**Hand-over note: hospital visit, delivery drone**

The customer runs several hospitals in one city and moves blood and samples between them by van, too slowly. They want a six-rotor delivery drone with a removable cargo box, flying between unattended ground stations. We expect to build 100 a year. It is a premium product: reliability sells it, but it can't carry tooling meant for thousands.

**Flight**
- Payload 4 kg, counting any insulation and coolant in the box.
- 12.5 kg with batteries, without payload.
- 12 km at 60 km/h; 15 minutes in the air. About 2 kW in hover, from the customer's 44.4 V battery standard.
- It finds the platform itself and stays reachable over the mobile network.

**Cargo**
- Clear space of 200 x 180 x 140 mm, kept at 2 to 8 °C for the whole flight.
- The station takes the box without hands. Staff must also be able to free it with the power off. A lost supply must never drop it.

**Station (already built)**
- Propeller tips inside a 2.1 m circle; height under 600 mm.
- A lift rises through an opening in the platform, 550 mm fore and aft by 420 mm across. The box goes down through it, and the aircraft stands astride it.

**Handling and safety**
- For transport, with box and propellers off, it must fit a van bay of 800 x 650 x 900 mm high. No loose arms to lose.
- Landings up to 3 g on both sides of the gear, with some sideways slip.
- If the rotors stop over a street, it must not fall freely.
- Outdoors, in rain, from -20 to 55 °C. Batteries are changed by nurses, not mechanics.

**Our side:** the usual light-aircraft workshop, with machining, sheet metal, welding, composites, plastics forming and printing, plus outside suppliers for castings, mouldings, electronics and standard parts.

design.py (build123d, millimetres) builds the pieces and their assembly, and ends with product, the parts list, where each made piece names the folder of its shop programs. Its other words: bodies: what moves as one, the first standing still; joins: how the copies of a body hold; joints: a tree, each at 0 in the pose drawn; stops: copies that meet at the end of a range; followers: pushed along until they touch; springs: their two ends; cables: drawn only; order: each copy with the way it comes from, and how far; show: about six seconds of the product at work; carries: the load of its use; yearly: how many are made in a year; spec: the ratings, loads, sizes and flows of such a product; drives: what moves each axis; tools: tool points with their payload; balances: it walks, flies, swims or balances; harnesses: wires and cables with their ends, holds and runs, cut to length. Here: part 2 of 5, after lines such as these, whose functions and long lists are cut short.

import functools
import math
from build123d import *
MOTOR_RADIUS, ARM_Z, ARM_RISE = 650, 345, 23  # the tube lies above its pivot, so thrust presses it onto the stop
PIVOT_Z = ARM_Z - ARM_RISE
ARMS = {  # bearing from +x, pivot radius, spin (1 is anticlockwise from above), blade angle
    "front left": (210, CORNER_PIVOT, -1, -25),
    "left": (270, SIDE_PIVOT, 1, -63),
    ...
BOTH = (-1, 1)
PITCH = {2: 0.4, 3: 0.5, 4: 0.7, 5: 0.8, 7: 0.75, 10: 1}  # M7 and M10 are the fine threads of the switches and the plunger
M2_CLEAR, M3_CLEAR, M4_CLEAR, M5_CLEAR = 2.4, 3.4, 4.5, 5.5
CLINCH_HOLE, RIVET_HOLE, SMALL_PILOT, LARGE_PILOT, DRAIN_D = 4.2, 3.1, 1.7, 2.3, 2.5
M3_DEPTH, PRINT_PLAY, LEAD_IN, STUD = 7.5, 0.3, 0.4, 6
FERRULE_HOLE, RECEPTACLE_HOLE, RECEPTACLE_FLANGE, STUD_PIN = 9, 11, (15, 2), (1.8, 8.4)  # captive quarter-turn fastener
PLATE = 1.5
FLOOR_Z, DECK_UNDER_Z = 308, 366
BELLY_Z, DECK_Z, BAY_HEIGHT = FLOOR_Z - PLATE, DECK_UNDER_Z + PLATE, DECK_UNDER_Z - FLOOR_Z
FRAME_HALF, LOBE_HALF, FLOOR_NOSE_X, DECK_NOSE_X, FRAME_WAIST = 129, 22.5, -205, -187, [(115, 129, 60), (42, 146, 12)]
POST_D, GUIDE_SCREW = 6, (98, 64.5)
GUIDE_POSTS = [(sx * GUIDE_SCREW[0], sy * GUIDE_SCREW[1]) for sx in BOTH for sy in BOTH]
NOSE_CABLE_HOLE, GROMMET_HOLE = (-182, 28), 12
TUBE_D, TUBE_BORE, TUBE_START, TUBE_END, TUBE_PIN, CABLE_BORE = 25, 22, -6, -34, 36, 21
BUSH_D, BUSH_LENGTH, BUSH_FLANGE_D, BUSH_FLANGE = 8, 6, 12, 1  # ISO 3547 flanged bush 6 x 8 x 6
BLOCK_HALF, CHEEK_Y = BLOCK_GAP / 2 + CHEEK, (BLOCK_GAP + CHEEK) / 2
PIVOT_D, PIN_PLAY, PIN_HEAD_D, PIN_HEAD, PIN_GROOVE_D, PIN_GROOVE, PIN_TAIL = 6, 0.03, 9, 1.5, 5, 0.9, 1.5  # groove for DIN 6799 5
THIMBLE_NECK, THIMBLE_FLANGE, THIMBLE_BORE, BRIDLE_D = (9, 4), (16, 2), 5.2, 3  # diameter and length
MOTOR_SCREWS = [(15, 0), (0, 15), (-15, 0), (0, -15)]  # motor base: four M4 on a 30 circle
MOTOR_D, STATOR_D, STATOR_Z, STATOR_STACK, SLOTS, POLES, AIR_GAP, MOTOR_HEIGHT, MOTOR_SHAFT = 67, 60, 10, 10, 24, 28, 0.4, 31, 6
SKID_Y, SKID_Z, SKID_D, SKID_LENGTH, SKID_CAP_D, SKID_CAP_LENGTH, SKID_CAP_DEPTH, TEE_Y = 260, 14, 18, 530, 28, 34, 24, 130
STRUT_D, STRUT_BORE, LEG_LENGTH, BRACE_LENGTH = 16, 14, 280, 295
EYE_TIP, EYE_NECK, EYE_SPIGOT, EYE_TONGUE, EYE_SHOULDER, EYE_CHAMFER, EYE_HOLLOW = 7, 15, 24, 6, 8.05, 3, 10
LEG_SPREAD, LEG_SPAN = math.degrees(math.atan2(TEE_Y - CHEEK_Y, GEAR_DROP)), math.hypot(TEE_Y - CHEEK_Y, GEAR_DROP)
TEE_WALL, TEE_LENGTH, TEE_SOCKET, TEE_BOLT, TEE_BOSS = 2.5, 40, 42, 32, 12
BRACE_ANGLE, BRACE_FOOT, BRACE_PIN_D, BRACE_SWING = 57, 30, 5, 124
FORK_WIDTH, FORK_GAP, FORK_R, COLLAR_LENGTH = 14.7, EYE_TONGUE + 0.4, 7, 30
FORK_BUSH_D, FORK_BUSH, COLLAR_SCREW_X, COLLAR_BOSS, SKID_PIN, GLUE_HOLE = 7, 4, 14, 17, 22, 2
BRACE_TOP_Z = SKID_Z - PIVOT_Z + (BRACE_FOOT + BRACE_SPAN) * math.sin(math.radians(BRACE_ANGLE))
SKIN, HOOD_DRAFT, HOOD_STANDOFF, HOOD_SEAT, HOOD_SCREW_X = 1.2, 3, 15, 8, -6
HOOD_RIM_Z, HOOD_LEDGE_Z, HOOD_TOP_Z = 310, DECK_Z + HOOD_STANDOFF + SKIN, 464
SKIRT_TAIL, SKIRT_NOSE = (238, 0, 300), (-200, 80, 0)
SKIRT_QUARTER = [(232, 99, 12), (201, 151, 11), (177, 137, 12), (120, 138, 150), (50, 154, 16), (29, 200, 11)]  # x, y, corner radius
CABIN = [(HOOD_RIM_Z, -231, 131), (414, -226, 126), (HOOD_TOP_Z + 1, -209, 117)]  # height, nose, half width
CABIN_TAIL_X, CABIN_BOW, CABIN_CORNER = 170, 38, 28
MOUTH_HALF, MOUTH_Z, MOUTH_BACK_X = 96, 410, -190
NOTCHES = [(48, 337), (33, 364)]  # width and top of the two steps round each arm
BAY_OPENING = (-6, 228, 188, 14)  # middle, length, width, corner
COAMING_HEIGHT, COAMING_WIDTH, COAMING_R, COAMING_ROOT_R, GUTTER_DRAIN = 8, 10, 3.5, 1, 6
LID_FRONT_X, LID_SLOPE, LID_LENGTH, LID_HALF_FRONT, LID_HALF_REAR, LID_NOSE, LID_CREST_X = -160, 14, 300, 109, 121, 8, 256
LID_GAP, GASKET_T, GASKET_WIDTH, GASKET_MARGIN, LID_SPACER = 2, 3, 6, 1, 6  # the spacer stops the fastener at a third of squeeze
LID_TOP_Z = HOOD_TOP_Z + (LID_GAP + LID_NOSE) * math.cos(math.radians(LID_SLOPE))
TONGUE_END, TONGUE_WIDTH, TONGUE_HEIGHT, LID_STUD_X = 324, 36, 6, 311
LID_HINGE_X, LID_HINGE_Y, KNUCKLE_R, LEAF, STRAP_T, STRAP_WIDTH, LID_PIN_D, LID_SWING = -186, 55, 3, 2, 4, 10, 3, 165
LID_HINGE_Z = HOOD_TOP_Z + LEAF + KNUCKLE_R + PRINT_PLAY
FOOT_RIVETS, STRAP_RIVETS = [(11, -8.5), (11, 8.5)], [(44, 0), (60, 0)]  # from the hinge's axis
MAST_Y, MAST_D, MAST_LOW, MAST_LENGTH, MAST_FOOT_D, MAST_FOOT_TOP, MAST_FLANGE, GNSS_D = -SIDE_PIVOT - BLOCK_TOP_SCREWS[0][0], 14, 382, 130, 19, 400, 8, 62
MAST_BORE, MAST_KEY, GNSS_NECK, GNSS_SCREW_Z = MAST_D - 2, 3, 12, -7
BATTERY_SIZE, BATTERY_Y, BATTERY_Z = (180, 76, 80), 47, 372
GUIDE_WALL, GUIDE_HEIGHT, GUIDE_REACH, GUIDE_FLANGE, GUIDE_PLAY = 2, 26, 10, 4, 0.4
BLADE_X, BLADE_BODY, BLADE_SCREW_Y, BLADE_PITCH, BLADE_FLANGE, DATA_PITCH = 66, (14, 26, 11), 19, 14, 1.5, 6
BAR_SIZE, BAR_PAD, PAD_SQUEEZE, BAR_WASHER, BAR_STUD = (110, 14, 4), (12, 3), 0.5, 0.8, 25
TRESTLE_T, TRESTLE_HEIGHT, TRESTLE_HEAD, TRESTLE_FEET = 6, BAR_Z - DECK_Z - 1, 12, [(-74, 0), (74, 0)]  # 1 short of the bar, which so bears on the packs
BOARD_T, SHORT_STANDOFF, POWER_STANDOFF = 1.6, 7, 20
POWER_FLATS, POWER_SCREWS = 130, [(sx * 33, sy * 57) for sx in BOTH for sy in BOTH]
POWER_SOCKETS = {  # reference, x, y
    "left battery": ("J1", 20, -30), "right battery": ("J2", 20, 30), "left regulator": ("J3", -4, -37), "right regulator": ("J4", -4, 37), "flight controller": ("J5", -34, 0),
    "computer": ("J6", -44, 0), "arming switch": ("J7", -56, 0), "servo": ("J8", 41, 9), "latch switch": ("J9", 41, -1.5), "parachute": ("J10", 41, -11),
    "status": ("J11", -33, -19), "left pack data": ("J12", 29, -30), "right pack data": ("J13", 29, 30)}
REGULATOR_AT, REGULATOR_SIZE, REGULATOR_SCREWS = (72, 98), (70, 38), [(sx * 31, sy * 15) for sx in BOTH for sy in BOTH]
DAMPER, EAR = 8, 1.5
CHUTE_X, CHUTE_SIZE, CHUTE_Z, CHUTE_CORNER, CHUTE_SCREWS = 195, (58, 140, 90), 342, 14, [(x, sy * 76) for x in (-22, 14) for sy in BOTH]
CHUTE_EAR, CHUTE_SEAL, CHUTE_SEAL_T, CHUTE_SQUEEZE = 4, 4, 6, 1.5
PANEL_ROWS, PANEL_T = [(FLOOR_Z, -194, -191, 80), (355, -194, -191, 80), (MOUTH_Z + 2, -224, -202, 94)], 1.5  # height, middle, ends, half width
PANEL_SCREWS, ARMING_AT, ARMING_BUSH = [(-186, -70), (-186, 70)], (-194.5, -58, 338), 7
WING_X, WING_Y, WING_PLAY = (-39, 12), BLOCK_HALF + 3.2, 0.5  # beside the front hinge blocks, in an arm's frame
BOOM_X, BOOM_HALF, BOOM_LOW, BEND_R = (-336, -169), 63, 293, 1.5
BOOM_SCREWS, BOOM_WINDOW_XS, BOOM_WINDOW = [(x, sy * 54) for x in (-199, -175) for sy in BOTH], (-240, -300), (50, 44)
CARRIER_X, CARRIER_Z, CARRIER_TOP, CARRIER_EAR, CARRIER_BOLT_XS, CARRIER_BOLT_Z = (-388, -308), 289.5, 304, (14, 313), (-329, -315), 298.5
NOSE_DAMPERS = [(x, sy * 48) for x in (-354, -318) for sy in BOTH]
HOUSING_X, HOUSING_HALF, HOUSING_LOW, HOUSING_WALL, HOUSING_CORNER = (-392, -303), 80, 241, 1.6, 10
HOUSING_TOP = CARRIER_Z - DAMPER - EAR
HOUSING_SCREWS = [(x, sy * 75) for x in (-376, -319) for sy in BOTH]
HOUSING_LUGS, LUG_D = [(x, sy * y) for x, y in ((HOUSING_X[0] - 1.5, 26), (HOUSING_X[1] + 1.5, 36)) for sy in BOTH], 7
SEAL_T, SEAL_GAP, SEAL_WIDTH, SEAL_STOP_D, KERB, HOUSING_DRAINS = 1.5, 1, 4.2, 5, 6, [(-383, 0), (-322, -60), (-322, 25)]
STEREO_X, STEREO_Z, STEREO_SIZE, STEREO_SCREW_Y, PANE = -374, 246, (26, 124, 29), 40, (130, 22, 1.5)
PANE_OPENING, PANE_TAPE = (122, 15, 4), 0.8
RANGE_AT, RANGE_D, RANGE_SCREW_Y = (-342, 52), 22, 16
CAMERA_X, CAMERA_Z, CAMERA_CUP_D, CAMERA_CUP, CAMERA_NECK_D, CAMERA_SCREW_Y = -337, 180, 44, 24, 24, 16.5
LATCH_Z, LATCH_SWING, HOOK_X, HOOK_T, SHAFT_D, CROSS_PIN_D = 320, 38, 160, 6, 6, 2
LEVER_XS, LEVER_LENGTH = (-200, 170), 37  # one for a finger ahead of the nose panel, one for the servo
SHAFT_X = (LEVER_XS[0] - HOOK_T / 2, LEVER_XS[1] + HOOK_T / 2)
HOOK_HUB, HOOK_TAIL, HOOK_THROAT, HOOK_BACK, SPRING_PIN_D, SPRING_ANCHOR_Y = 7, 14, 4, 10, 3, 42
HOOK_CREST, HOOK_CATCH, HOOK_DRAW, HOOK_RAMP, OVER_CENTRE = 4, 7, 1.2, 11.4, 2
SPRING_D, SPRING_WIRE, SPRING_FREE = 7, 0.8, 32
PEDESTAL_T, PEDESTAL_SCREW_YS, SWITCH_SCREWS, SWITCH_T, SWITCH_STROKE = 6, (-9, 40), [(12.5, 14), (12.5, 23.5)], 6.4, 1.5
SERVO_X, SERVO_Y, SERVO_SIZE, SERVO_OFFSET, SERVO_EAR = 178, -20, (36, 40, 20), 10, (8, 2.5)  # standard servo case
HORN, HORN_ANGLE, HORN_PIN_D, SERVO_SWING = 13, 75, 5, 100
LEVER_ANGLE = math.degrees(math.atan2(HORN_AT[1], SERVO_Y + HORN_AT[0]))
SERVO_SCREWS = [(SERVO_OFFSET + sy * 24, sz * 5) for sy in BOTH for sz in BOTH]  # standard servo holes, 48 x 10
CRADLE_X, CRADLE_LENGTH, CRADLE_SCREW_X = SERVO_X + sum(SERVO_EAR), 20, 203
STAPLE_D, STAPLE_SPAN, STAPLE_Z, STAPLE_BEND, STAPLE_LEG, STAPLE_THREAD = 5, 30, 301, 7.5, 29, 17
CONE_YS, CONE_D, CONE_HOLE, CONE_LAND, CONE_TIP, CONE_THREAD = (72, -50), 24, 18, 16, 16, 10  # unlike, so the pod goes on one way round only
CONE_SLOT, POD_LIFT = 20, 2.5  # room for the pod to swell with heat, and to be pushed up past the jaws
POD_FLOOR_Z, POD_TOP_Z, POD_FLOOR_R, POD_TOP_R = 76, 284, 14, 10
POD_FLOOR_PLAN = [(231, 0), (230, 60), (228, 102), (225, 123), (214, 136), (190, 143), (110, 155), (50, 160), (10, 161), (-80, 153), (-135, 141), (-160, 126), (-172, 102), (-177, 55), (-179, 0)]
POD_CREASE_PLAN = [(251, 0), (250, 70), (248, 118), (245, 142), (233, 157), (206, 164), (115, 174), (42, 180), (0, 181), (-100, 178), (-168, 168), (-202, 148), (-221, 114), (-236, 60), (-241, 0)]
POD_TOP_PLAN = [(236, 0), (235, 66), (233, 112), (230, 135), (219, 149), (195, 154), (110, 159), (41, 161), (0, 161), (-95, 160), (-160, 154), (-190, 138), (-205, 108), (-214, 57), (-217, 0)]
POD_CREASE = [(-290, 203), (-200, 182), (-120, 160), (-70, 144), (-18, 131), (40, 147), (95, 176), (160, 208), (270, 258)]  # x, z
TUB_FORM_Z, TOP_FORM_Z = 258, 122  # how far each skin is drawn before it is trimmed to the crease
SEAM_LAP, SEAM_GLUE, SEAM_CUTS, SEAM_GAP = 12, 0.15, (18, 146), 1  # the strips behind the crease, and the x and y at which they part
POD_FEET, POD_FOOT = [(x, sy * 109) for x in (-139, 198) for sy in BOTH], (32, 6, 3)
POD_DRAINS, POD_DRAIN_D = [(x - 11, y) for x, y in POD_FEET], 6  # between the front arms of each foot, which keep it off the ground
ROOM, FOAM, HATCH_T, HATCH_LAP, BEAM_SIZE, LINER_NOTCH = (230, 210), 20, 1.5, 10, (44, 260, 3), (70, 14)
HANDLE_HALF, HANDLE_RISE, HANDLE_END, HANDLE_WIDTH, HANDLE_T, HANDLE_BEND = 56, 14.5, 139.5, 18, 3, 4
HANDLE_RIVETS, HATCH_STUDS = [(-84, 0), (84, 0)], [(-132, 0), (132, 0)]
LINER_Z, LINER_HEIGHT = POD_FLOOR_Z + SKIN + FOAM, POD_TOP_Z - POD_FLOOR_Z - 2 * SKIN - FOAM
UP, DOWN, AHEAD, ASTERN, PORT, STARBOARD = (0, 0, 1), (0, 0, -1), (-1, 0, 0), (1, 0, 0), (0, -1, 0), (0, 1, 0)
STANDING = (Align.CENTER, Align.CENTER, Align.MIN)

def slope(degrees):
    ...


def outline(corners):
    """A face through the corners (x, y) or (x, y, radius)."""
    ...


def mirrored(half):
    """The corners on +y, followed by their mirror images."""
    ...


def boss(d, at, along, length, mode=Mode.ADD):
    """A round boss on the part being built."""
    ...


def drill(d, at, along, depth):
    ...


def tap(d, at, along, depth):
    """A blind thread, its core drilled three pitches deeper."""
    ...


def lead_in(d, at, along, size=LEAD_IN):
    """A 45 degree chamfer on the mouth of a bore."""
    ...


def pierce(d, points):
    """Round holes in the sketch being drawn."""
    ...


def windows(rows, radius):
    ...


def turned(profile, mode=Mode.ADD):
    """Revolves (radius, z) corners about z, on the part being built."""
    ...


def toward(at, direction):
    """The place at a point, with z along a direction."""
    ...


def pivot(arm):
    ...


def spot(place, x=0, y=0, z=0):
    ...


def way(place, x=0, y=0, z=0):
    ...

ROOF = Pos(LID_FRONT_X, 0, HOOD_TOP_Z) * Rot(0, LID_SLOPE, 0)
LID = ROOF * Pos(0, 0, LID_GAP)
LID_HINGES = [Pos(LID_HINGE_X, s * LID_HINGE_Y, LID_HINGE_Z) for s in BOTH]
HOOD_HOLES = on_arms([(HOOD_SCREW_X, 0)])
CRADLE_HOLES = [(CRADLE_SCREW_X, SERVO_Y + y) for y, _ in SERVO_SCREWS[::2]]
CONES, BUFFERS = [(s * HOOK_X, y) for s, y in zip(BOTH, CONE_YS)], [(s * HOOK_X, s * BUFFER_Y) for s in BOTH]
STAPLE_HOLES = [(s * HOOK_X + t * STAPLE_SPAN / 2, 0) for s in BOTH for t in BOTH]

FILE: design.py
def make_skid_tee():
    """About the skid's axis, which lies along y. It is bonded through its glue hole once the skid is in."""
    socket = Rot(LEG_SPREAD, 0, 0)
    with BuildPart() as tee:
        boss(SKID_D + 2 * TEE_WALL, (0, -TEE_LENGTH / 2, 0), (0, 1, 0), TEE_LENGTH)
        boss(STRUT_D + 2 * TEE_WALL, (0, 0, 0), way(socket, z=1), TEE_SOCKET)
        boss(8, spot(socket, 0, -TEE_BOSS, TEE_BOLT), way(socket, y=1), 2 * TEE_BOSS)
        drill(SKID_D + PRINT_PLAY, (0, -TEE_LENGTH / 2, 0), (0, 1, 0), TEE_LENGTH)
        drill(STRUT_D + PRINT_PLAY, spot(socket, z=LEG_SPAN - EYE_NECK - LEG_LENGTH), way(socket, z=1), TEE_SOCKET)
        drill(M3_CLEAR, spot(socket, 0, -TEE_BOSS - 1, TEE_BOLT), way(socket, y=1), 2 * TEE_BOSS + 2)
        drill(GLUE_HOLE, (0, 0, 0), AHEAD, SKID_D)
    return tee.part


def fork(reach, hole, ring_d, ring_at, ring_along, ring_length, heel=()):
    """A ring round a tube, with a fork for the brace whose pin lies reach away along z."""
    with BuildPart() as fitting:
        with BuildSketch(Plane.XZ):
            SlotCenterPoint((0, reach / 2), (0, reach), 2 * FORK_R)
            if heel:
                add(Pos(0, reach) * Rot(0, 0, BRACE_ANGLE - 90) * outline(heel))
            pierce(hole, [(0, reach)])
        extrude(amount=FORK_WIDTH / 2, both=True)
        with Locations((0, 0, reach)):
            Box(4 * FORK_R, FORK_GAP, 3 * FORK_R, mode=Mode.SUBTRACT)
        boss(ring_d + 2 * TEE_WALL, ring_at, ring_along, ring_length)
        drill(ring_d + PRINT_PLAY, ring_at, ring_along, ring_length)
    return fitting.part


def make_brace_tee():
    """Its ears take steel bushes for the ball-lock pin; a cross pin centres the skid in it."""
    with BuildPart() as tee:
        add(fork(BRACE_FOOT, FORK_BUSH_D + 0.2, SKID_D, (0, -COLLAR_LENGTH / 2, 0), (0, 1, 0), COLLAR_LENGTH))
        drill(CROSS_PIN_D, (-SKID_D, 0, 0), ASTERN, 2 * SKID_D)
        drill(GLUE_HOLE, (0, COLLAR_LENGTH / 4, 0), AHEAD, SKID_D)
    return tee.part


def make_brace_collar():
    """Its heel stops the brace's shoulder in line with the tee. The screw in its boss finds a hole in the arm, and holds it true while it is bonded."""
    heel = [(0, -FORK_R), (-4, 0.1 - EYE_SHOULDER), (-FORK_R, 0.1 - EYE_SHOULDER), (-FORK_R, 0)]
    start = (-FORK_R - 1, 0, 0)
    with BuildPart() as collar:
        boss(8, (COLLAR_SCREW_X, 0, 0), UP, COLLAR_BOSS)
        drill(TUBE_D + TEE_WALL, start, ASTERN, COLLAR_LENGTH)
        add(fork(BRACE_TOP_Z - ARM_RISE, BRACE_PIN_D + PRINT_PLAY, TUBE_D, start, ASTERN, COLLAR_LENGTH, heel))
        drill(3 - PITCH[3], (COLLAR_SCREW_X, 0, 0), UP, COLLAR_BOSS)  # tapped M3 after sintering
    return collar.part


# ---------------------------------------------------------------- Hood

def skirt_section(z, inset):
    half = [SKIRT_TAIL, *SKIRT_QUARTER, *[(-x, y, r) for x, y, r in reversed(SKIRT_QUARTER)], SKIRT_NOSE]
    rim, step = outline(mirrored(half)).outer_wire(), inset + (z - HOOD_RIM_Z) * slope(HOOD_DRAFT)
    return Pos(0, 0, z) * Face(rim.offset_2d(-step, Kind.INTERSECTION) if step else rim)


def cabin_section(z, nose, half, inset):
    radius, side = (half ** 2 + CABIN_BOW ** 2) / (2 * CABIN_BOW), half - inset
    bow = nose + radius - math.sqrt((radius - inset) ** 2 - side ** 2)
    with BuildSketch(Plane.XY.offset(z)) as plan:
        with BuildLine():
            Polyline((bow, side), (CABIN_TAIL_X, side), (CABIN_TAIL_X, -side), (bow, -side))
            ThreePointArc((bow, -side), (nose + inset, 0), (bow, side))
        make_face()
        fillet(plan.vertices().group_by(Axis.X)[0], CABIN_CORNER - inset)
    return plan.sketch.face()


def coaming_form(inset):
    """A step in the roof under the lid, with the battery bay's opening in its top. Rain that passes the gasket runs round it to the tail."""
    middle, length, width, corner = BAY_OPENING
    run, margin = math.cos(math.radians(LID_SLOPE)), COAMING_WIDTH - inset
    with BuildPart() as coaming:
        with BuildSketch(Pos((middle - LID_FRONT_X) / run - COAMING_HEIGHT * slope(LID_SLOPE), 0, -COAMING_HEIGHT)):
            RectangleRounded(length / run + 2 * margin, width + 2 * margin, corner + margin)
        extrude(amount=2 * COAMING_HEIGHT - inset, taper=LID_SLOPE + HOOD_DRAFT)
        fillet(coaming.faces().sort_by(Axis.Z)[-1].edges(), COAMING_R - inset)
    return ROOF * coaming.part


@functools.cache
def hood_form(inset=0):
    """The hood as a full body, or with inset the room under its skin: a skirt with six bosses, and a cabin with a sloping roof."""
    ridge_x, ridge_z, far = LID_FRONT_X - inset * slope(LID_SLOPE / 2), HOOD_TOP_Z - inset, 260
    with BuildPart() as cabin:
        loft([cabin_section(*row, inset) for row in CABIN], ruled=True)
        with BuildSketch(Plane.XZ):
            add(outline([(-far, 0), (far, 0), (far, ridge_z - (far - ridge_x) * slope(LID_SLOPE)), (ridge_x, ridge_z, 12 - inset), (-far, ridge_z)]))
        extrude(amount=far, both=True, mode=Mode.INTERSECT)
        roof = cabin.faces().filter_by(lambda face: face.normal_at().Z > 0.9)
        fillet([e for e in roof.edges() if abs(e.center().Y) > 1 or e.center().X < LID_FRONT_X - 10], 6 - inset)
        add(coaming_form(inset))
        fillet(cabin.edges(Select.NEW), COAMING_ROOT_R + inset)
    with BuildPart() as form:
        loft([skirt_section(z, inset) for z in (HOOD_RIM_Z, HOOD_LEDGE_Z - inset)], ruled=True)
        fillet(form.faces().sort_by(Axis.Z)[-1].edges(), 5 - inset)
        add(cabin.part)
    return form.part


def hood_openings():
    """The plan of what is routed out of the hood from above: battery bay, parachute and mast."""
    with BuildSketch() as plan:
        windows_at = [(BAY_OPENING[0], *BAY_OPENING[1:]), (CHUTE_X, CHUTE_SIZE[0] + 2, CHUTE_SIZE[1] + 2, CHUTE_CORNER + 1)]
        for x, length, width, corner in windows_at:
            with Locations((x, 0)):
                RectangleRounded(length, width, corner)
        with Locations((0, MAST_Y)):
            Circle(MAST_FOOT_D / 2 + 0.75)
    return plan.sketch


def hood_holes():
    """Diameter, place and direction of each drilled hole."""
    holes = [(M4_CLEAR, (x, y, HOOD_LEDGE_Z), DOWN) for x, y in HOOD_HOLES]
    holes += [(RIVET_HOLE, (*spot(hinge, x, y)[:2], HOOD_TOP_Z), DOWN) for hinge in LID_HINGES for x, y in FOOT_RIVETS]
    return holes + [(RECEPTACLE_HOLE, spot(ROOF, LID_STUD_X), way(ROOF, z=-1))]


def drill_skin(holes):
    add([Solid.make_cylinder(d / 2, 3 * SKIN, Plane(at, z_dir=along).offset(-SKIN)) for d, at, along in holes], mode=Mode.SUBTRACT)


def make_hood():
    with BuildPart() as hood:
        add(hood_form())
        add(hood_form(SKIN), mode=Mode.SUBTRACT)
        with Locations((MOUTH_BACK_X, 0, MOUTH_Z)):
            Box(MOUTH_HALF, 2 * MOUTH_HALF, MOUTH_Z, align=(Align.MAX, Align.CENTER, Align.MAX), mode=Mode.SUBTRACT)
        for width, top in NOTCHES:
            with Locations(*[pivot(arm) * Pos(1, 0, top - PIVOT_Z) for arm in ARMS]):
                Box(width, width, top, align=(Align.MIN, Align.CENTER, Align.MAX), mode=Mode.SUBTRACT)
        extrude(Pos(0, 0, DECK_Z) * hood_openings(), HOOD_TOP_Z, mode=Mode.SUBTRACT)
        drill_skin(hood_holes())
    return hood.part


def lid_section(front, rear, lean, inset):
    return outline(mirrored([(rear - inset * 1.2, LID_HALF_REAR - lean - inset, 24 - inset), (front + inset, LID_HALF_FRONT - lean - inset, 16 - inset)]))


def tongue_section(inset):
    with BuildSketch() as plan:
        with Locations((TONGUE_END - TONGUE_WIDTH, 0)):
            RectangleRounded(2 * (TONGUE_WIDTH - inset), TONGUE_WIDTH - 2 * inset, 12 - inset)
    return plan.face()


@functools.cache
def lid_form(inset=0):
    """The lid as a full wedge on its rim, with a low tongue at the back for its fastener."""
    crest = LID_NOSE + LID_CREST_X * slope(LID_SLOPE) + 1
    with BuildPart() as tongue:
        extrude(tongue_section(inset), TONGUE_HEIGHT - inset, taper=10)
        fillet(tongue.faces().sort_by(Axis.Z)[-1].edges(), 3.5 - inset)
    with BuildPart() as form:
        loft([lid_section(0, LID_LENGTH, 0, inset), Pos(0, 0, crest) * lid_section(20, LID_CREST_X, 8, inset)], ruled=True)
        split(bisect_by=Plane(Pos(0, 0, LID_NOSE) * Rot(0, -LID_SLOPE, 0)).offset(-inset), keep=Keep.BOTTOM)
        fillet(form.faces().filter_by(lambda face: face.normal_at().Z > 0.9).edges(), 7 - inset)
        add(tongue.part)
    return form.part


def lid_holes():
    rivets = [LID.inverse() * hinge * Pos(x, y, LID_TOP_Z - LID_HINGE_Z) for hinge in LID_HINGES for x, y in STRAP_RIVETS]
    return [(RIVET_HOLE, spot(place), way(place, z=-1)) for place in rivets] + [(FERRULE_HOLE, (LID_STUD_X, 0, TONGUE_HEIGHT), DOWN)]


def make_battery_lid():
    with BuildPart() as lid:
        add(lid_form())
        add(lid_form(SKIN), mode=Mode.SUBTRACT)
        drill_skin(lid_holes())
    return lid.part


def make_lid_gasket():
    """Runs under the lid's whole rim, round the tongue too. A gap at its lowest point drains the gutter round the coaming."""
    with BuildPart() as gasket:
        with BuildSketch():
            for inset, mode in ((-GASKET_MARGIN, Mode.ADD), (GASKET_WIDTH - GASKET_MARGIN, Mode.SUBTRACT)):
                add(lid_section(0, LID_LENGTH, 0, inset), mode=mode)
                add(tongue_section(inset), mode=mode)
            with Locations((TONGUE_END, 0)):
                Rectangle(2 * GASKET_WIDTH, GUTTER_DRAIN, mode=Mode.SUBTRACT)
        extrude(amount=GASKET_T)
    return gasket.part


def make_launcher_gasket():
    """Grips the parachute's launcher where it stands through the hood, and dams the roof's run-off."""
    with BuildPart() as gasket:
        with BuildSketch():
            for margin, mode in ((CHUTE_SEAL, Mode.ADD), (-CHUTE_SQUEEZE, Mode.SUBTRACT)):
                RectangleRounded(CHUTE_SIZE[0] + 2 * margin, CHUTE_SIZE[1] + 2 * margin, CHUTE_CORNER + margin, mode=mode)
        extrude(amount=CHUTE_SEAL_T)
    return gasket.part


def make_bridle_thimble():
    """A leg of the parachute's bridle is spliced round its neck, between the flange and a hinge block's cheek."""
    (neck, length), (flange, thickness) = THIMBLE_NECK, THIMBLE_FLANGE
    with BuildPart() as thimble:
        Cylinder(neck / 2, length, align=STANDING)
        boss(flange, (0, 0, length), UP, thickness)
        drill(THIMBLE_BORE, (0, 0, 0), UP, length + thickness)
    return thimble.part


def make_hinge_foot():
    """About the lid's axis. The ramp ahead of the knuckle stops the open lid, which lies over the nose, edge on to the wind."""
    low, stop = HOOD_TOP_Z - LID_HINGE_Z, Rot(0, 0, LID_SWING)
    with BuildPart() as foot:
        with BuildSketch(Plane.XZ):
            add(outline([(-8, low), (KNUCKLE_R + 1, low), (KNUCKLE_R + 1, KNUCKLE_R + 1, 3), (-8, KNUCKLE_R + 1, 2)]))
            pierce(LID_PIN_D + PRINT_PLAY, [(0, 0)])
        extrude(amount=STRAP_WIDTH, both=True)
        with BuildSketch(Plane.XZ):
            add(outline([(-KNUCKLE_R - PRINT_PLAY, low), (10, low), (10, 10), (-10, 10), spot(stop, 10, KNUCKLE_R)[:2], spot(stop, 2, KNUCKLE_R)[:2]]))
        extrude(amount=STRAP_WIDTH / 2 + PRINT_PLAY, both=True, mode=Mode.SUBTRACT)
        with BuildSketch(Plane.XY.offset(low)):
            with Locations((4, 0)):
                RectangleRounded(24, 26, 2)
            pierce(RIVET_HOLE, FOOT_RIVETS)
        extrude(amount=LEAF)
    return foot.part


def make_hinge_strap():
    seat, end = LID_TOP_Z - LID_HINGE_Z, STRAP_RIVETS[-1][0] + 6
    with BuildPart() as strap:
        with BuildSketch(Plane.XZ):
            Circle(KNUCKLE_R)
            add(outline([(0, -KNUCKLE_R), (26, seat), (end, seat), (end, seat + STRAP_T, 2), (22, seat + STRAP_T, 4), (8, KNUCKLE_R), (0, KNUCKLE_R)]))
            pierce(LID_PIN_D + PRINT_PLAY, [(0, 0)])
        extrude(amount=STRAP_WIDTH / 2, both=True)
        for x, y in STRAP_RIVETS:
            drill(RIVET_HOLE, (x, y, seat), UP, STRAP_T)
    return strap.part


def make_mast_foot():
    """Stands on the deck under two of the left hinge block's screws; a key clocks the mast, and the antenna's cable leaves inboard."""
    with BuildPart() as foot:
        with BuildSketch():
            SlotCenterToCenter(2 * CHEEK_Y, 14)
            pierce(M3_CLEAR, [(s * CHEEK_Y, 0) for s in BOTH])
        extrude(amount=MAST_FLANGE)
        boss(MAST_FOOT_D, (0, 0, 0), UP, MAST_FOOT_TOP - DECK_Z)
        drill(MAST_D + PRINT_PLAY, (0, 0, MAST_LOW - DECK_Z), UP, MAST_LENGTH)
        with Locations((0, MAST_D / 2, MAST_LOW - DECK_Z)):
            Box(MAST_KEY - 0.1, MAST_KEY, MAST_KEY, align=STANDING)
        drill(MAST_D - 3.4, (0, 0, 0), UP, MAST_LENGTH)
        with BuildSketch(Plane.XZ):
            SlotOverall(24, 8, rotation=90)
        extrude(amount=-MAST_FOOT_D, mode=Mode.SUBTRACT)
    return foot.part


# ---------------------------------------------------------------- Battery bay and boards

def make_battery_guide():
    """Takes one end of both packs on a ledge, between walls with a lead-in."""
    length, width, _ = BATTERY_SIZE
    back, half = length / 2 + GUIDE_PLAY + GUIDE_WALL, BATTERY_Y + width / 2 + GUIDE_PLAY + GUIDE_WALL
    with BuildPart() as guide:
        with BuildSketch():
            add(outline(mirrored([(back, half, 3), (length / 2 - GUIDE_REACH, half)])))
        extrude(amount=GUIDE_HEIGHT)
        with BuildSketch():
            with Locations(*GUIDE_POSTS[2:]):
                RectangleRounded(2 * (GUIDE_SCREW[0] - back) + 2, 14, 1)
            pierce(M3_CLEAR, GUIDE_POSTS[2:])
        extrude(amount=GUIDE_FLANGE)
        for s in BOTH:
            for z, play in ((BATTERY_Z - DECK_Z, GUIDE_PLAY), (GUIDE_HEIGHT - 5, GUIDE_PLAY), (GUIDE_HEIGHT, GUIDE_PLAY + 1)):
                with BuildSketch(Pos(0, s * BATTERY_Y, z)):
                    Rectangle(length + 2 * play, width + 2 * play)
            loft(ruled=True, mode=Mode.SUBTRACT)
        with Locations((length / 2, 0, GUIDE_WALL)):
            Box(length, 2 * BATTERY_Y - width - 3 * GUIDE_WALL, GUIDE_HEIGHT, align=(Align.MAX, Align.CENTER, Align.MIN), mode=Mode.SUBTRACT)
    return guide.part


def make_battery_trestle():
    """Stands between the packs and leads the clamp's pull down beside the guides' ledges. Drawn with y up."""
    foot, top, neck = TRESTLE_FEET[1][0], TRESTLE_HEIGHT, TRESTLE_HEIGHT - TRESTLE_HEAD
    side = [(9, neck, 4), (foot - 5, 12, 4), (foot - 5, 0, 0), (foot + 5, 0, 0), (foot + 5, 10, 4), (6, top, 2)]
    with BuildPart() as trestle:
        extrude(outline(side + [(-x, y, r) for x, y, r in reversed(side)]), TRESTLE_T, dir=UP)
        drill(4, (0, top, TRESTLE_T / 2), PORT, TRESTLE_HEAD)
        for x, _ in TRESTLE_FEET:
            tap(3, (x, 0, TRESTLE_T / 2), STARBOARD, M3_DEPTH)
    return trestle.part


def make_turn_bar():
    """Across the packs, its nut clamps both through two rubber pads; along the gap between them it lets them out."""
    with BuildPart() as bar:
        with BuildSketch():
            SlotOverall(*BAR_SIZE[:2])
            pierce(4 + PRINT_PLAY, [(0, 0)])
        extrude(amount=BAR_SIZE[2])
    return bar.part


def make_power_board():
    """A hexagon with one edge toward each arm."""
    with BuildPart() as board:
        with BuildSketch() as plan:
            RegularPolygon(POWER_FLATS / 2, 6, major_radius=False)
            fillet(plan.vertices(), 6)
            pierce(3.2, POWER_SCREWS)
            pierce(4.4, [(x, y + s * BLADE_PITCH / 2) for name, (_, x, y) in POWER_SOCKETS.items() if "battery" in name for s in BOTH])
        extrude(amount=BOARD_T)
    return board.part


def make_regulator_board():
    with BuildPart() as board:
        with BuildSketch():
            RectangleRounded(*REGULATOR_SIZE, 3)
            pierce(3.2, REGULATOR_SCREWS)
        extrude(amount=BOARD_T)
    return board.part


# ---------------------------------------------------------------- Nose

def panel_wing():
    """Runs beside a front hinge block from the panel's edge to the hood, and fills the mouth's corner outside itself."""
    hinge, (back, front) = pivot("front right"), WING_X
    with BuildPart() as corner:
        with Locations(hinge * Pos(back, WING_Y + PANEL_T, FLOOR_Z - PIVOT_Z)):
            Box(front - back, WING_Y, MOUTH_Z - WING_PLAY - FLOOR_Z, align=(Align.MIN, Align.MAX, Align.MIN))
        split(bisect_by=Plane.XZ.offset(WING_PLAY - MOUTH_HALF))
        add(hood_form(), mode=Mode.INTERSECT)
        add(hood_form(2 * SKIN), mode=Mode.SUBTRACT)
    with BuildPart() as wing:
        with Locations(hinge * Pos(back, WING_Y, FLOOR_Z - PIVOT_Z)):
            Box(front - back, PANEL_T, MOUTH_Z - WING_PLAY - FLOOR_Z, align=Align.MIN)
        add(hood_form(SKIN + WING_PLAY), mode=Mode.INTERSECT)
        with Locations((MOUTH_BACK_X, MOUTH_HALF - WING_PLAY, ARM_Z)):
            Box(MOUTH_HALF, MOUTH_HALF, MOUTH_Z, align=(Align.MAX, Align.MIN, Align.MIN), mode=Mode.SUBTRACT)
        add(corner.part)
    return wing.part


def make_nose_panel():
    """Closes the hood's mouth from side to side, and leans out to meet the visor."""
    wing = panel_wing()
    with BuildPart() as panel:
        for z, middle, end, half in PANEL_ROWS:
            with BuildSketch(Plane.XY.offset(z)):
                with BuildLine():
                    for t in (0, PANEL_T):
                        ThreePointArc((end + t, -half), (middle + t, 0), (end + t, half))
                    for s in BOTH:
                        Line((end, s * half), (end + PANEL_T, s * half))
                make_face()
        loft(ruled=True)
        add([wing, wing.mirror(Plane.XZ)])
        with BuildSketch(Plane.YZ):
            SlotCenterPoint((0, FLOOR_Z), (0, LATCH_Z), SHAFT_D + 1.5)
        extrude(amount=FLOOR_NOSE_X, mode=Mode.SUBTRACT)
        for x, y in PANEL_SCREWS:
            boss(10, (x, y, FLOOR_Z), UP, 12)
            drill(LARGE_PILOT, (x, y, FLOOR_Z), UP, 12)
        boss(16, ARMING_AT, (1, 0, 0), 4)
        drill(ARMING_BUSH + 0.2, ARMING_AT, (1, 0, 0), 6)
    return panel.part


def channel(half, web_z, edge_z, x_range, hole):
    """A channel of sheet along x: half its outside width, the outer face of its web and the flanges' edge."""
    t = math.copysign(PLATE, edge_z - web_z)
    side = [(half, web_z, BEND_R + PLATE), (half, edge_z, 0), (half - PLATE, edge_z, 0), (half - PLATE, web_z + t, BEND_R)]
    section = outline(side + [(-y, z, r) for y, z, r in reversed(side)])
    extrude(Plane.YZ.offset(x_range[0]) * section, x_range[1] - x_range[0], dir=(1, 0, 0))
    for x in CARRIER_BOLT_XS:
        drill(hole, (x, -half, CARRIER_BOLT_Z), (0, 1, 0), 2 * half)


def make_nose_boom():
    (length, width), spine, rib = BOOM_WINDOW, 5, 7
    with BuildPart() as boom:
        channel(BOOM_HALF, BELLY_Z, BOOM_LOW, BOOM_X, CLINCH_HOLE)
        with BuildSketch(Plane.XY.offset(BELLY_Z)):
            for x in BOOM_WINDOW_XS:
                x0, x1, y1 = x - length / 2, x + length / 2, spine + width
                for s in BOTH:
                    add(outline([(x0 + rib, s * spine, 3), (x1, s * spine, 3), (x1, s * (y1 - rib), 3)]))
                    add(outline([(x0, s * spine, 3), (x1 - 1, s * y1, 3), (x0, s * y1, 3)]))
            with Locations(*BOOM_SCREWS):
                Circle(M3_CLEAR / 2)
            with Locations(NOSE_CABLE_HOLE):
                Circle(GROMMET_HOLE / 2 + 3)
            with Locations((BOOM_X[1], 0)):
                Circle(STAPLE_BEND)  # room for the pod's front U-bolt to rise
        extrude(amount=-PLATE, mode=Mode.SUBTRACT)
    return boom.part


def make_nose_carrier():
    (x0, x1), (ear_length, ear_top) = CARRIER_X, CARRIER_EAR
    with BuildPart() as carrier:
        channel(BOOM_HALF + 0.1 + PLATE, CARRIER_Z, ear_top, CARRIER_X, M3_CLEAR)
        with BuildSketch(Plane.XZ):
            add(outline([(x0, 0), (x1, 0), (x1, CARRIER_TOP, 3), (x0 + ear_length + 6, CARRIER_TOP, 3), (x0 + ear_length, ear_top, 4), (x0, ear_top, 4)]))
        extrude(amount=HOUSING_HALF, both=True, mode=Mode.INTERSECT)
        with BuildSketch(Plane.XY.offset(CARRIER_Z)):
            with Locations(((x0 + x1) / 2, 0)):
                RectangleRounded(x1 - x0 - 20, 76, 8)
            with Locations(*NOSE_DAMPERS):
                Circle(M3_CLEAR / 2)
        extrude(amount=PLATE, mode=Mode.SUBTRACT)
    return carrier.part


def housing_plan(front, back, side):
    """The sensor housing's eight-sided plan, drawn in by so much at the front, back and sides."""
    x0, x1, y, c = HOUSING_X[0] + front, HOUSING_X[1] - back, HOUSING_HALF - side, HOUSING_CORNER
    return outline(mirrored([(x1, y - c), (x1 - c, y), (x0 + c, y), (x0, y - c)]))


def seal_land():
    return housing_plan(0, 0, 0) - housing_plan(SEAL_WIDTH, SEAL_WIDTH, SEAL_WIDTH)


def make_sensor_housing():
    """Holds the stereo camera and the rangefinder; the downward camera's cup hangs below it on a hollow neck, which rises as a kerb above the drained floor."""
    wall, chine, floor, rim = HOUSING_WALL, HOUSING_LOW + 8, HOUSING_LOW + HOUSING_WALL, HOUSING_TOP - SEAL_GAP
    neck, cup, roof = CAMERA_NECK_D / 2, CAMERA_CUP_D / 2, CAMERA_Z + CAMERA_CUP
    with BuildPart() as hanger:
        turned([(cup - wall, CAMERA_Z), (cup, CAMERA_Z), (cup, roof, 5), (neck, roof + 3, 3), (neck, floor + KERB), (neck - wall, floor + KERB), (neck - wall, roof + 1), (cup - wall, roof - wall, 3.5)])
        for s in BOTH:
            boss(8.4, (0, s * CAMERA_SCREW_Y, CAMERA_Z + EAR + 1), UP, 10)
            drill(SMALL_PILOT, (0, s * CAMERA_SCREW_Y, CAMERA_Z), UP, 14)
    with BuildPart() as housing:
        for t, mode in ((0, Mode.ADD), (wall, Mode.SUBTRACT)):
            rows = [(HOUSING_LOW + t, (4 + t, 12 + t, 4 + t)), (chine + t, (t, t, t)), (rim, (t, t, t))]
            loft([Pos(0, 0, z) * housing_plan(*inset) for z, inset in rows], ruled=True, mode=mode)
        add(Pos(CAMERA_X, 0, 0) * hanger.part)
        drill(CAMERA_NECK_D - 2 * wall, (CAMERA_X, 0, HOUSING_LOW), UP, wall)
        extrude(Pos(0, 0, rim) * seal_land(), wall, dir=DOWN)
        for points, d, depth, pilot in ((HOUSING_SCREWS, 8, 11, LARGE_PILOT), (HOUSING_LUGS, LUG_D, 6, SMALL_PILOT)):
            for x, y in points:
                boss(d, (x, y, rim), DOWN, depth)
                boss(SEAL_STOP_D, (x, y, rim), UP, SEAL_GAP)
                drill(pilot, (x, y, HOUSING_TOP), DOWN, depth + SEAL_GAP)
        for x, y in HOUSING_DRAINS:
            drill(DRAIN_D, (x, y, HOUSING_LOW), UP, wall)
        for s in BOTH:
            boss(10, (STEREO_X, s * STEREO_SCREW_Y, floor), UP, STEREO_Z - floor)
            drill(M3_CLEAR, (STEREO_X, s * STEREO_SCREW_Y, HOUSING_LOW), UP, 10)
            drill(M3_CLEAR, (RANGE_AT[0], RANGE_AT[1] + s * RANGE_SCREW_Y, HOUSING_LOW), UP, wall)
        drill(RANGE_D + 2 * PRINT_PLAY, (*RANGE_AT, HOUSING_LOW), UP, wall)
        drill(GROMMET_HOLE, spot(HOUSING_GROMMET), way(HOUSING_GROMMET, z=1), wall)
        with BuildSketch(PANE_PLACE):
            RectangleRounded(*PANE_OPENING)
        extrude(amount=-wall, mode=Mode.SUBTRACT)
    return housing.part


PANE_PLACE = Plane((HOUSING_X[0], 0, STEREO_Z + STEREO_SIZE[2] / 2), x_dir=(0, 1, 0), z_dir=(-1, 0, 0)).location
HOUSING_GROMMET = toward((HOUSING_X[1], 0, HOUSING_TOP - 12), (-1, 0, 0))


def make_sensor_cover():
    with BuildPart() as cover:
        with BuildSketch():
            add(housing_plan(0, 0, 0))
            with Locations(*HOUSING_LUGS):
                Circle(LUG_D / 2)
            pierce(M3_CLEAR, HOUSING_SCREWS + NOSE_DAMPERS)
            pierce(M2_CLEAR + 0.2, HOUSING_LUGS)
        extrude(amount=EAR)
    return cover.part


def make_sensor_gasket():
    """The stops round the cover's screws leave it two thirds of its thickness."""
    with BuildPart() as gasket:
        with BuildSketch():
            add(seal_land())
            pierce(SEAL_STOP_D + 0.4, HOUSING_SCREWS + HOUSING_LUGS)
        extrude(amount=SEAL_T)
    return gasket.part


def make_sensor_window():
    with BuildPart() as pane:
        with BuildSketch():
            RectangleRounded(*PANE[:2], 6)
        extrude(amount=PANE[2])
    return pane.part


def make_window_tape():
    """Seals the pane, and gives as pane and housing swell apart."""
    with BuildPart() as tape:
        with BuildSketch():
            RectangleRounded(*PANE[:2], 6)
            RectangleRounded(*PANE_OPENING, mode=Mode.SUBTRACT)
        extrude(amount=PANE_TAPE)
    return tape.part

# ---------------------------------------------------------------- Cargo latch; flat pieces are drawn with x across the aircraft and y up

def make_cargo_hook():
    """The jaw's seat is an arc about a point beside the shaft, so the load draws the hook shut. Its tip draws a low staple in; its ramp lets a rising one push it aside."""
    jaw = STAPLE_Z - STAPLE_D / 2 - LATCH_Z
    crest, heel = ((x, -math.sqrt(jaw ** 2 + OVER_CENTRE ** 2 - (x - OVER_CENTRE) ** 2)) for x in (-HOOK_CREST, HOOK_THROAT))
    tip = (-HOOK_CATCH, crest[1] - HOOK_DRAW)
    toe, back = (HOOK_THROAT, tip[1] - HOOK_RAMP), (HOOK_BACK, jaw - 8)
    with BuildPart() as hook:
        with BuildSketch() as side:
            with BuildLine():
                ThreePointArc(heel, (0, jaw), crest)
                Line(crest, tip)
                SagittaArc(tip, toe, -0.7)
                Polyline(toe, back, (HOOK_BACK, -10), (HOOK_HUB - 1, 0), (0, 0), (HOOK_THROAT, -10), heel)
            make_face()
            for *corner, radius in ((*heel, 2), (*crest, 2), (*tip, 0.5), (*toe, 1), (*back, 3), (HOOK_BACK, -10, 6), (HOOK_THROAT, -10, 6)):
                fillet(side.vertices().sort_by_distance((*corner, 0))[0], radius)
            Circle(HOOK_HUB)
            SlotCenterPoint((0, HOOK_TAIL / 2 + 1), (0, HOOK_TAIL + 2), 8)
            pierce(SHAFT_D + PIN_PLAY, [(0, 0)])
            pierce(SPRING_PIN_D, [(0, HOOK_TAIL)])
        extrude(amount=HOOK_T, dir=UP)
        drill(CROSS_PIN_D, (-HOOK_HUB - 1, 0, HOOK_T / 2), (1, 0, 0), 2 * HOOK_HUB + 2)
        lead_in(SHAFT_D + PIN_PLAY, (0, 0, HOOK_T), DOWN)
    return hook.part


def make_latch_lever():
    """The servo's horn or a finger presses it down to open the hooks. Nothing holds it, so the spring shuts them without turning the servo."""
    face = HORN_PIN_D / 2 + 0.3
    with BuildPart() as lever:
        with BuildSketch():
            add(Rot(0, 0, LEVER_ANGLE) * outline([(3.5, -6), (15, face, 6), (LEVER_LENGTH, face, 1.5), (LEVER_LENGTH, face + 5, 2), (17, face + 6, 20), (0, 0)]))
            Circle(HOOK_HUB)
            pierce(SHAFT_D + PIN_PLAY, [(0, 0)])
        extrude(amount=HOOK_T)
        drill(CROSS_PIN_D, (HOOK_HUB + 1, 0, HOOK_T / 2), AHEAD, 3 * HOOK_HUB)
        lead_in(SHAFT_D + PIN_PLAY, (0, 0, HOOK_T), DOWN)
    return lever.part


def make_latch_pedestal():
    """Carries the shaft's bush, with the spring's anchor at the front hook and the switch at the rear one."""
    low = FLOOR_Z - LATCH_Z
    with BuildPart() as pedestal:
        with BuildSketch():
            add(outline([(-14, low), (SPRING_ANCHOR_Y + 5, low), (SPRING_ANCHOR_Y + 5, HOOK_TAIL + 4, 3), (16, 28, 3), (7, 28, 3), (-14, 2, 3)]))
            windows([(26.5, 5, 19, 24)], 4.5)
            pierce(BUSH_D, [(0, 0)])
            pierce(SPRING_PIN_D, [(SPRING_ANCHOR_Y, HOOK_TAIL)])
            pierce(2, SWITCH_SCREWS)
        extrude(amount=PEDESTAL_T)
        for y in PEDESTAL_SCREW_YS:
            tap(3, (y, low, PEDESTAL_T / 2), (0, 1, 0), M3_DEPTH)
    return pedestal.part


CROSS_PIN_XS = (-HOOK_X, HOOK_X, *LEVER_XS)


def make_latch_shaft():
    with BuildPart() as shaft:
        boss(SHAFT_D, (SHAFT_X[0], 0, 0), (1, 0, 0), SHAFT_X[1] - SHAFT_X[0])
        chamfer(shaft.edges().filter_by(GeomType.CIRCLE), LEAD_IN)
        for x in CROSS_PIN_XS:
            drill(CROSS_PIN_D, (x, -SHAFT_D, 0), (0, 1, 0), 2 * SHAFT_D)
    return shaft.part


def make_latch_spring():
    return make_ring(SPRING_D - 2 * SPRING_WIRE, SPRING_D, SPRING_ANCHOR_Y - SPRING_PIN_D)


def cone_profile():
    r, height = CONE_HOLE / 2 - 0.2, BELLY_Z - POD_TOP_Z
    return [(1, -CONE_LAND - CONE_TIP), (r, -CONE_LAND), (r, POD_LIFT), (CONE_D / 2, POD_LIFT), (CONE_D / 2, height)]


def make_locating_cone():
    profile = cone_profile()
    with BuildPart() as cone:
        turned([(0, profile[0][1]), *profile, (0, profile[-1][1])])
        tap(4, (0, 0, profile[-1][1]), DOWN, CONE_THREAD)
    return cone.part


def make_servo_cradle():
    low, (_, width, height) = FLOOR_Z - LATCH_Z, SERVO_SIZE
    with BuildPart() as cradle:
        with BuildSketch():
            with Locations((SERVO_OFFSET, low)):
                Rectangle(width + 18, height / 2 - low, align=(Align.CENTER, Align.MIN))
            with Locations((SERVO_OFFSET, 0)):
                Rectangle(width + 2 * PRINT_PLAY, height + 2 * PRINT_PLAY, mode=Mode.SUBTRACT)
        extrude(amount=CRADLE_LENGTH)
        for y, z in SERVO_SCREWS:
            drill(LARGE_PILOT, (y, z, 0), UP, 9)
        for x, y in CRADLE_HOLES:
            drill(LARGE_PILOT, (y - SERVO_Y, low, x - CRADLE_X), (0, 1, 0), 10)
    return cradle.part


# ---------------------------------------------------------------- Cargo pod

@functools.cache
def crease_line():
    return Edge.make_spline([Vector(p) for p in POD_CREASE], parameters=[x for x, _ in POD_CREASE])


def crease_z(x):
    return crease_line().geom_adaptor().Value(x).Y()


def pod_section(plan, plan_z, z, inset=0):
    """The level outline at z of the wall that runs straight from a plan to the crease."""
    crease = [Vector(p) for p in POD_CREASE_PLAN]
    fair = [((b - a) / abs(b - a) ** 2 + (c - b) / abs(c - b) ** 2).normalized() for a, b, c in zip(crease, crease[1:], crease[2:])]
    chords = [(c - a).normalized() for a, c in zip(crease, crease[2:])]
    tangents = [Vector(0, 1), *[(f + c).normalized() for f, c in zip(fair, chords)], Vector(0, -1)]
    ring, headings = [], []
    for (x, y), point, tangent in zip(plan, crease, tangents):
        base, height, climb = Vector(x, y, plan_z), crease_z(point.X) - plan_z, (crease_z(point.X + 0.5) - crease_z(point.X - 0.5)) * tangent.X
        rule = (point + Vector(0, 0, crease_z(point.X)) - base) / height
        headings.append(tangent - Vector(rule.X, rule.Y) * (z - plan_z) * climb / height)
        outward = headings[-1].cross(Vector(UP)).normalized()
        ring.append(base + rule * (z - plan_z) - outward * inset * math.hypot(1, outward.dot(rule)))
    reaches = [abs(b - a) / 3 for a, b in zip(crease, crease[1:])]
    spans = [Edge.make_bezier(a, a + s * reach, b - t * reach, b) for a, b, s, t, reach in zip(ring, ring[1:], headings, headings[1:], reaches)]
    return Face(Wire(spans + [span.mirror(Plane.XZ) for span in reversed(spans)]))


@functools.cache
def pod_form(upper, inset=0, further=0):
    """One half of the pod as a full body, drawn on past the crease; with inset, the room inside its skin."""
    plan, plan_z, end_z, radius = (POD_TOP_PLAN, POD_TOP_Z, TOP_FORM_Z, POD_TOP_R) if upper else (POD_FLOOR_PLAN, POD_FLOOR_Z, TUB_FORM_Z, POD_FLOOR_R)
    with BuildPart() as form:
        loft([pod_section(plan, plan_z, z, inset) for z in ((plan_z - inset, end_z - further) if upper else (plan_z + inset, end_z + further))], ruled=True)
        fillet(form.faces().sort_by(Axis.Z)[-1 if upper else 0].edges(), radius - inset)
    return form.part


def over_crease():
    """All that lies above the crease, seen from the side."""
    with BuildPart() as above:
        with BuildSketch(Plane.XZ.offset(-SKID_Y)):
            with BuildLine():
                add(crease_line())
                Polyline(POD_CREASE[-1], (POD_CREASE[-1][0], BELLY_Z), (POD_CREASE[0][0], BELLY_Z), POD_CREASE[0])
            make_face()
        extrude(amount=2 * SKID_Y)
    return above.part


def tub_holes():
    return [(POD_DRAIN_D, (x, y, POD_FLOOR_Z), UP) for x, y in POD_DRAINS]


def make_pod_tub():
    """Rain that passes the cones and the hatch's lap runs down outside the liner, and leaves at the floor's corners."""
    with BuildPart() as tub:
        add(pod_form(False))
        add(over_crease(), mode=Mode.SUBTRACT)
        add(pod_form(False, SKIN), mode=Mode.SUBTRACT)
        drill_skin(tub_holes())
    return tub.part


def hatch_opening():
    with BuildSketch() as opening:
        RectangleRounded(ROOM[0] + 4, ROOM[1] + 4, 5)
    return opening.sketch


def pod_holes():
    return [(d, (x, y, POD_TOP_Z), DOWN) for d, points in ((M5_CLEAR, STAPLE_HOLES), (RECEPTACLE_HOLE, HATCH_STUDS), (CONE_SLOT, CONES)) for x, y in points]


def make_pod_top():
    with BuildPart() as top:
        add(pod_form(True))
        add(over_crease(), mode=Mode.INTERSECT)
        add(pod_form(True, SKIN), mode=Mode.SUBTRACT)
        extrude(Pos(0, 0, POD_TOP_Z) * hatch_opening(), -2 * SKIN, mode=Mode.SUBTRACT)
        drill_skin(pod_holes())
    return top.part


@functools.cache
def seam_band():
    """The band behind the crease to which both skins are bonded. Its upper half leans inward, and leads the top into place."""
    with BuildPart() as band:
        add(Pos(0, 0, -SEAM_LAP) * over_crease())
        add(Pos(0, 0, SEAM_LAP) * over_crease(), mode=Mode.SUBTRACT)
        for inset, mode in ((SKIN + SEAM_GLUE, Mode.INTERSECT), (2 * SKIN + SEAM_GLUE, Mode.SUBTRACT)):
            add(pod_form(False, inset, SEAM_LAP) & pod_form(True, inset, SEAM_LAP), mode=mode)
    return band.part


def seam_strip(end, beside=False):
    """A length of the band toward the nose (-1) or the tail (1): across the pod, or along its right side."""
    (x, y), reach = SEAM_CUTS, 2 * SKID_Y
    with BuildPart() as strip:
        add(seam_band())
        with Locations((x + end * reach / 2, 2 * y if beside else 0, 0)):
            Box(reach - SEAM_GAP, 2 * y - SEAM_GAP, POD_TOP_Z, align=STANDING, mode=Mode.INTERSECT)
    return strip.part


def make_nose_strip():
    return seam_strip(-1)


def make_front_right_strip():
    return seam_strip(-1, beside=True)


def make_front_left_strip():
    return mirror(make_front_right_strip(), Plane.XZ)


def make_rear_right_strip():
    return seam_strip(1, beside=True)


def make_rear_left_strip():
    return mirror(make_rear_right_strip(), Plane.XZ)


def make_tail_strip():
    return seam_strip(1)


def make_pod_beam():
    """Spreads a staple's pull under the pod's roof, and takes the handle's on its tongue. The front cone finds the round hole, the rear cone the slot."""
    (length, width, thickness), stud = BEAM_SIZE, HATCH_STUDS[1][0] - HOOK_X
    side = [(15, 40, 20), (15, 90, 20), (7, 104, 20), (7, width / 2, 5)]
    with BuildPart() as beam:
        with BuildSketch():
            add(outline(mirrored([(length / 2, 14, 8), *side, *[(-x, y, r) for x, y, r in reversed(side)], (stud - 10, 10, 6)])))
            pierce(M5_CLEAR, [(s * STAPLE_SPAN / 2, 0) for s in BOTH])
            pierce(RECEPTACLE_HOLE, [(stud, 0)])
            pierce(CONE_HOLE, [(0, CONE_YS[0])])
            with Locations((0, CONE_YS[1])):
                SlotOverall(CONE_SLOT + 1, CONE_HOLE, rotation=math.degrees(math.atan2(CONE_YS[1] - CONE_YS[0], 2 * HOOK_X)), mode=Mode.SUBTRACT)
        extrude(amount=thickness)
    return beam.part


def make_pod_staple():
    half = STAPLE_SPAN / 2
    with BuildPart() as staple:
        with BuildLine(Plane.XZ):
            FilletPolyline((-half, -STAPLE_LEG), (-half, 0), (half, 0), (half, -STAPLE_LEG), radius=STAPLE_BEND)
        with BuildSketch(Pos(-half, 0, -STAPLE_LEG)):
            Circle(STAPLE_D / 2)
        sweep()
    return staple.part


def make_pod_foot():
    with BuildPart() as foot:
        with BuildSketch():
            for angle in (45, -45):
                SlotOverall(*POD_FOOT[:2], rotation=angle)
        extrude(amount=POD_FOOT[2])
    return foot.part


def make_pod_hatch():
    with BuildPart() as hatch:
        with BuildSketch():
            RectangleRounded(ROOM[0] + 2 * HATCH_LAP, ROOM[1] + 2 * HATCH_LAP, HATCH_LAP)
            RectangleRounded(2 * HANDLE_END, HANDLE_WIDTH + 2, 3)
            pierce(RIVET_HOLE, HANDLE_RIVETS)
            pierce(FERRULE_HOLE + PRINT_PLAY, HATCH_STUDS)
        extrude(amount=HATCH_T)
    return hatch.part


def make_hatch_handle():
    """A strap from beam to beam: its two quarter-turn studs lock the hatch, and carry the pod past the hatch and the skin."""
    inner, outer, knee, mitre = HANDLE_BEND, HANDLE_BEND + HANDLE_T, HANDLE_HALF + HANDLE_RISE, HANDLE_T * slope(22.5)
    side = [(HANDLE_HALF, HANDLE_RISE, inner), (knee, 0, outer), (HANDLE_END, 0, 0), (HANDLE_END, HANDLE_T, 0), (knee + mitre, HANDLE_T, inner), (HANDLE_HALF + mitre, HANDLE_RISE + HANDLE_T, outer)]
    with BuildPart() as handle:
        with BuildSketch(Plane.XZ):
            add(outline(side + [(-x, z, r) for x, z, r in reversed(side)]))
        extrude(amount=HANDLE_WIDTH / 2, both=True)
        fillet(handle.edges().filter_by(Axis.Z), HANDLE_T)
        for d, points in ((RIVET_HOLE, HANDLE_RIVETS), (FERRULE_HOLE, HATCH_STUDS)):
            for x, y in points:
                drill(d, (x, y, 0), UP, HANDLE_T)
    return handle.part


def foam_panel(length, width):
    with BuildPart() as panel:
        with BuildSketch():
            Rectangle(length, width)
        extrude(amount=FOAM)
    return panel.part


def make_hatch_plug():
    return foam_panel(ROOM[0] + 2, ROOM[1] + 2)  # a squeeze fit in the liner


def make_liner_floor():
    return foam_panel(ROOM[0] + 2 * FOAM, ROOM[1] + 2 * FOAM)


def make_liner_side():
    return foam_panel(ROOM[0] + 2 * FOAM, LINER_HEIGHT)


def make_liner_end():
    """Its notch, which the hatch's plug shuts, clears the beam and lets a spanner reach the U-bolt's nuts."""
    with BuildPart() as panel:
        add(foam_panel(ROOM[1], LINER_HEIGHT))
        with Locations((0, -LINER_HEIGHT / 2, 0)):
            Box(*LINER_NOTCH, FOAM, align=(Align.CENTER, Align.MIN, Align.MIN), mode=Mode.SUBTRACT)
    return panel.part


# ---------------------------------------------------------------- Bought: propulsion

def make_motor_stator():
    """Base, bearing tube and toothed core of the outrunner."""
    with BuildPart() as stator:
        turned([(6.5, 0), (31, 0), (31, 2), (19, 4), (19, 7), (9, 7), (9, STATOR_Z + 3), (19, STATOR_Z + 3), (19, STATOR_Z + 7), (9, STATOR_Z + 7), (9, 23), (6.5, 23), (6.5, 18), (5.5, 18), (5.5, 7), (6.5, 7)])
        with BuildSketch(Plane.XY.offset(STATOR_Z)):
            Circle(21)
            with PolarLocations(STATOR_D / 2 - 5, SLOTS):
                Rectangle(9, 2.4)
            with PolarLocations(STATOR_D / 2 - 0.75, SLOTS):
                Rectangle(1.2, 6)
            Circle(19, mode=Mode.SUBTRACT)
        extrude(amount=STATOR_STACK)
        for x, y in MOTOR_SCREWS:
            drill(4, (x, y, 0), UP, 7)
    return stator.part


def make_motor_winding():
    """One coil round each tooth, linked underneath."""
    with BuildPart() as coil:
        with BuildSketch(Plane.YZ.offset(22)):
            with Locations((0, STATOR_Z + STATOR_STACK / 2)):
                Rectangle(5.4, STATOR_STACK + 4)
                Rectangle(2.4, STATOR_STACK, mode=Mode.SUBTRACT)
        extrude(amount=6.4)
    with BuildPart() as winding:
        turned([(23, STATOR_Z - 3), (25, STATOR_Z - 3), (25, STATOR_Z - 2), (23, STATOR_Z - 2)])
        with PolarLocations(0, SLOTS):
            add(coil.part)
    return winding.part
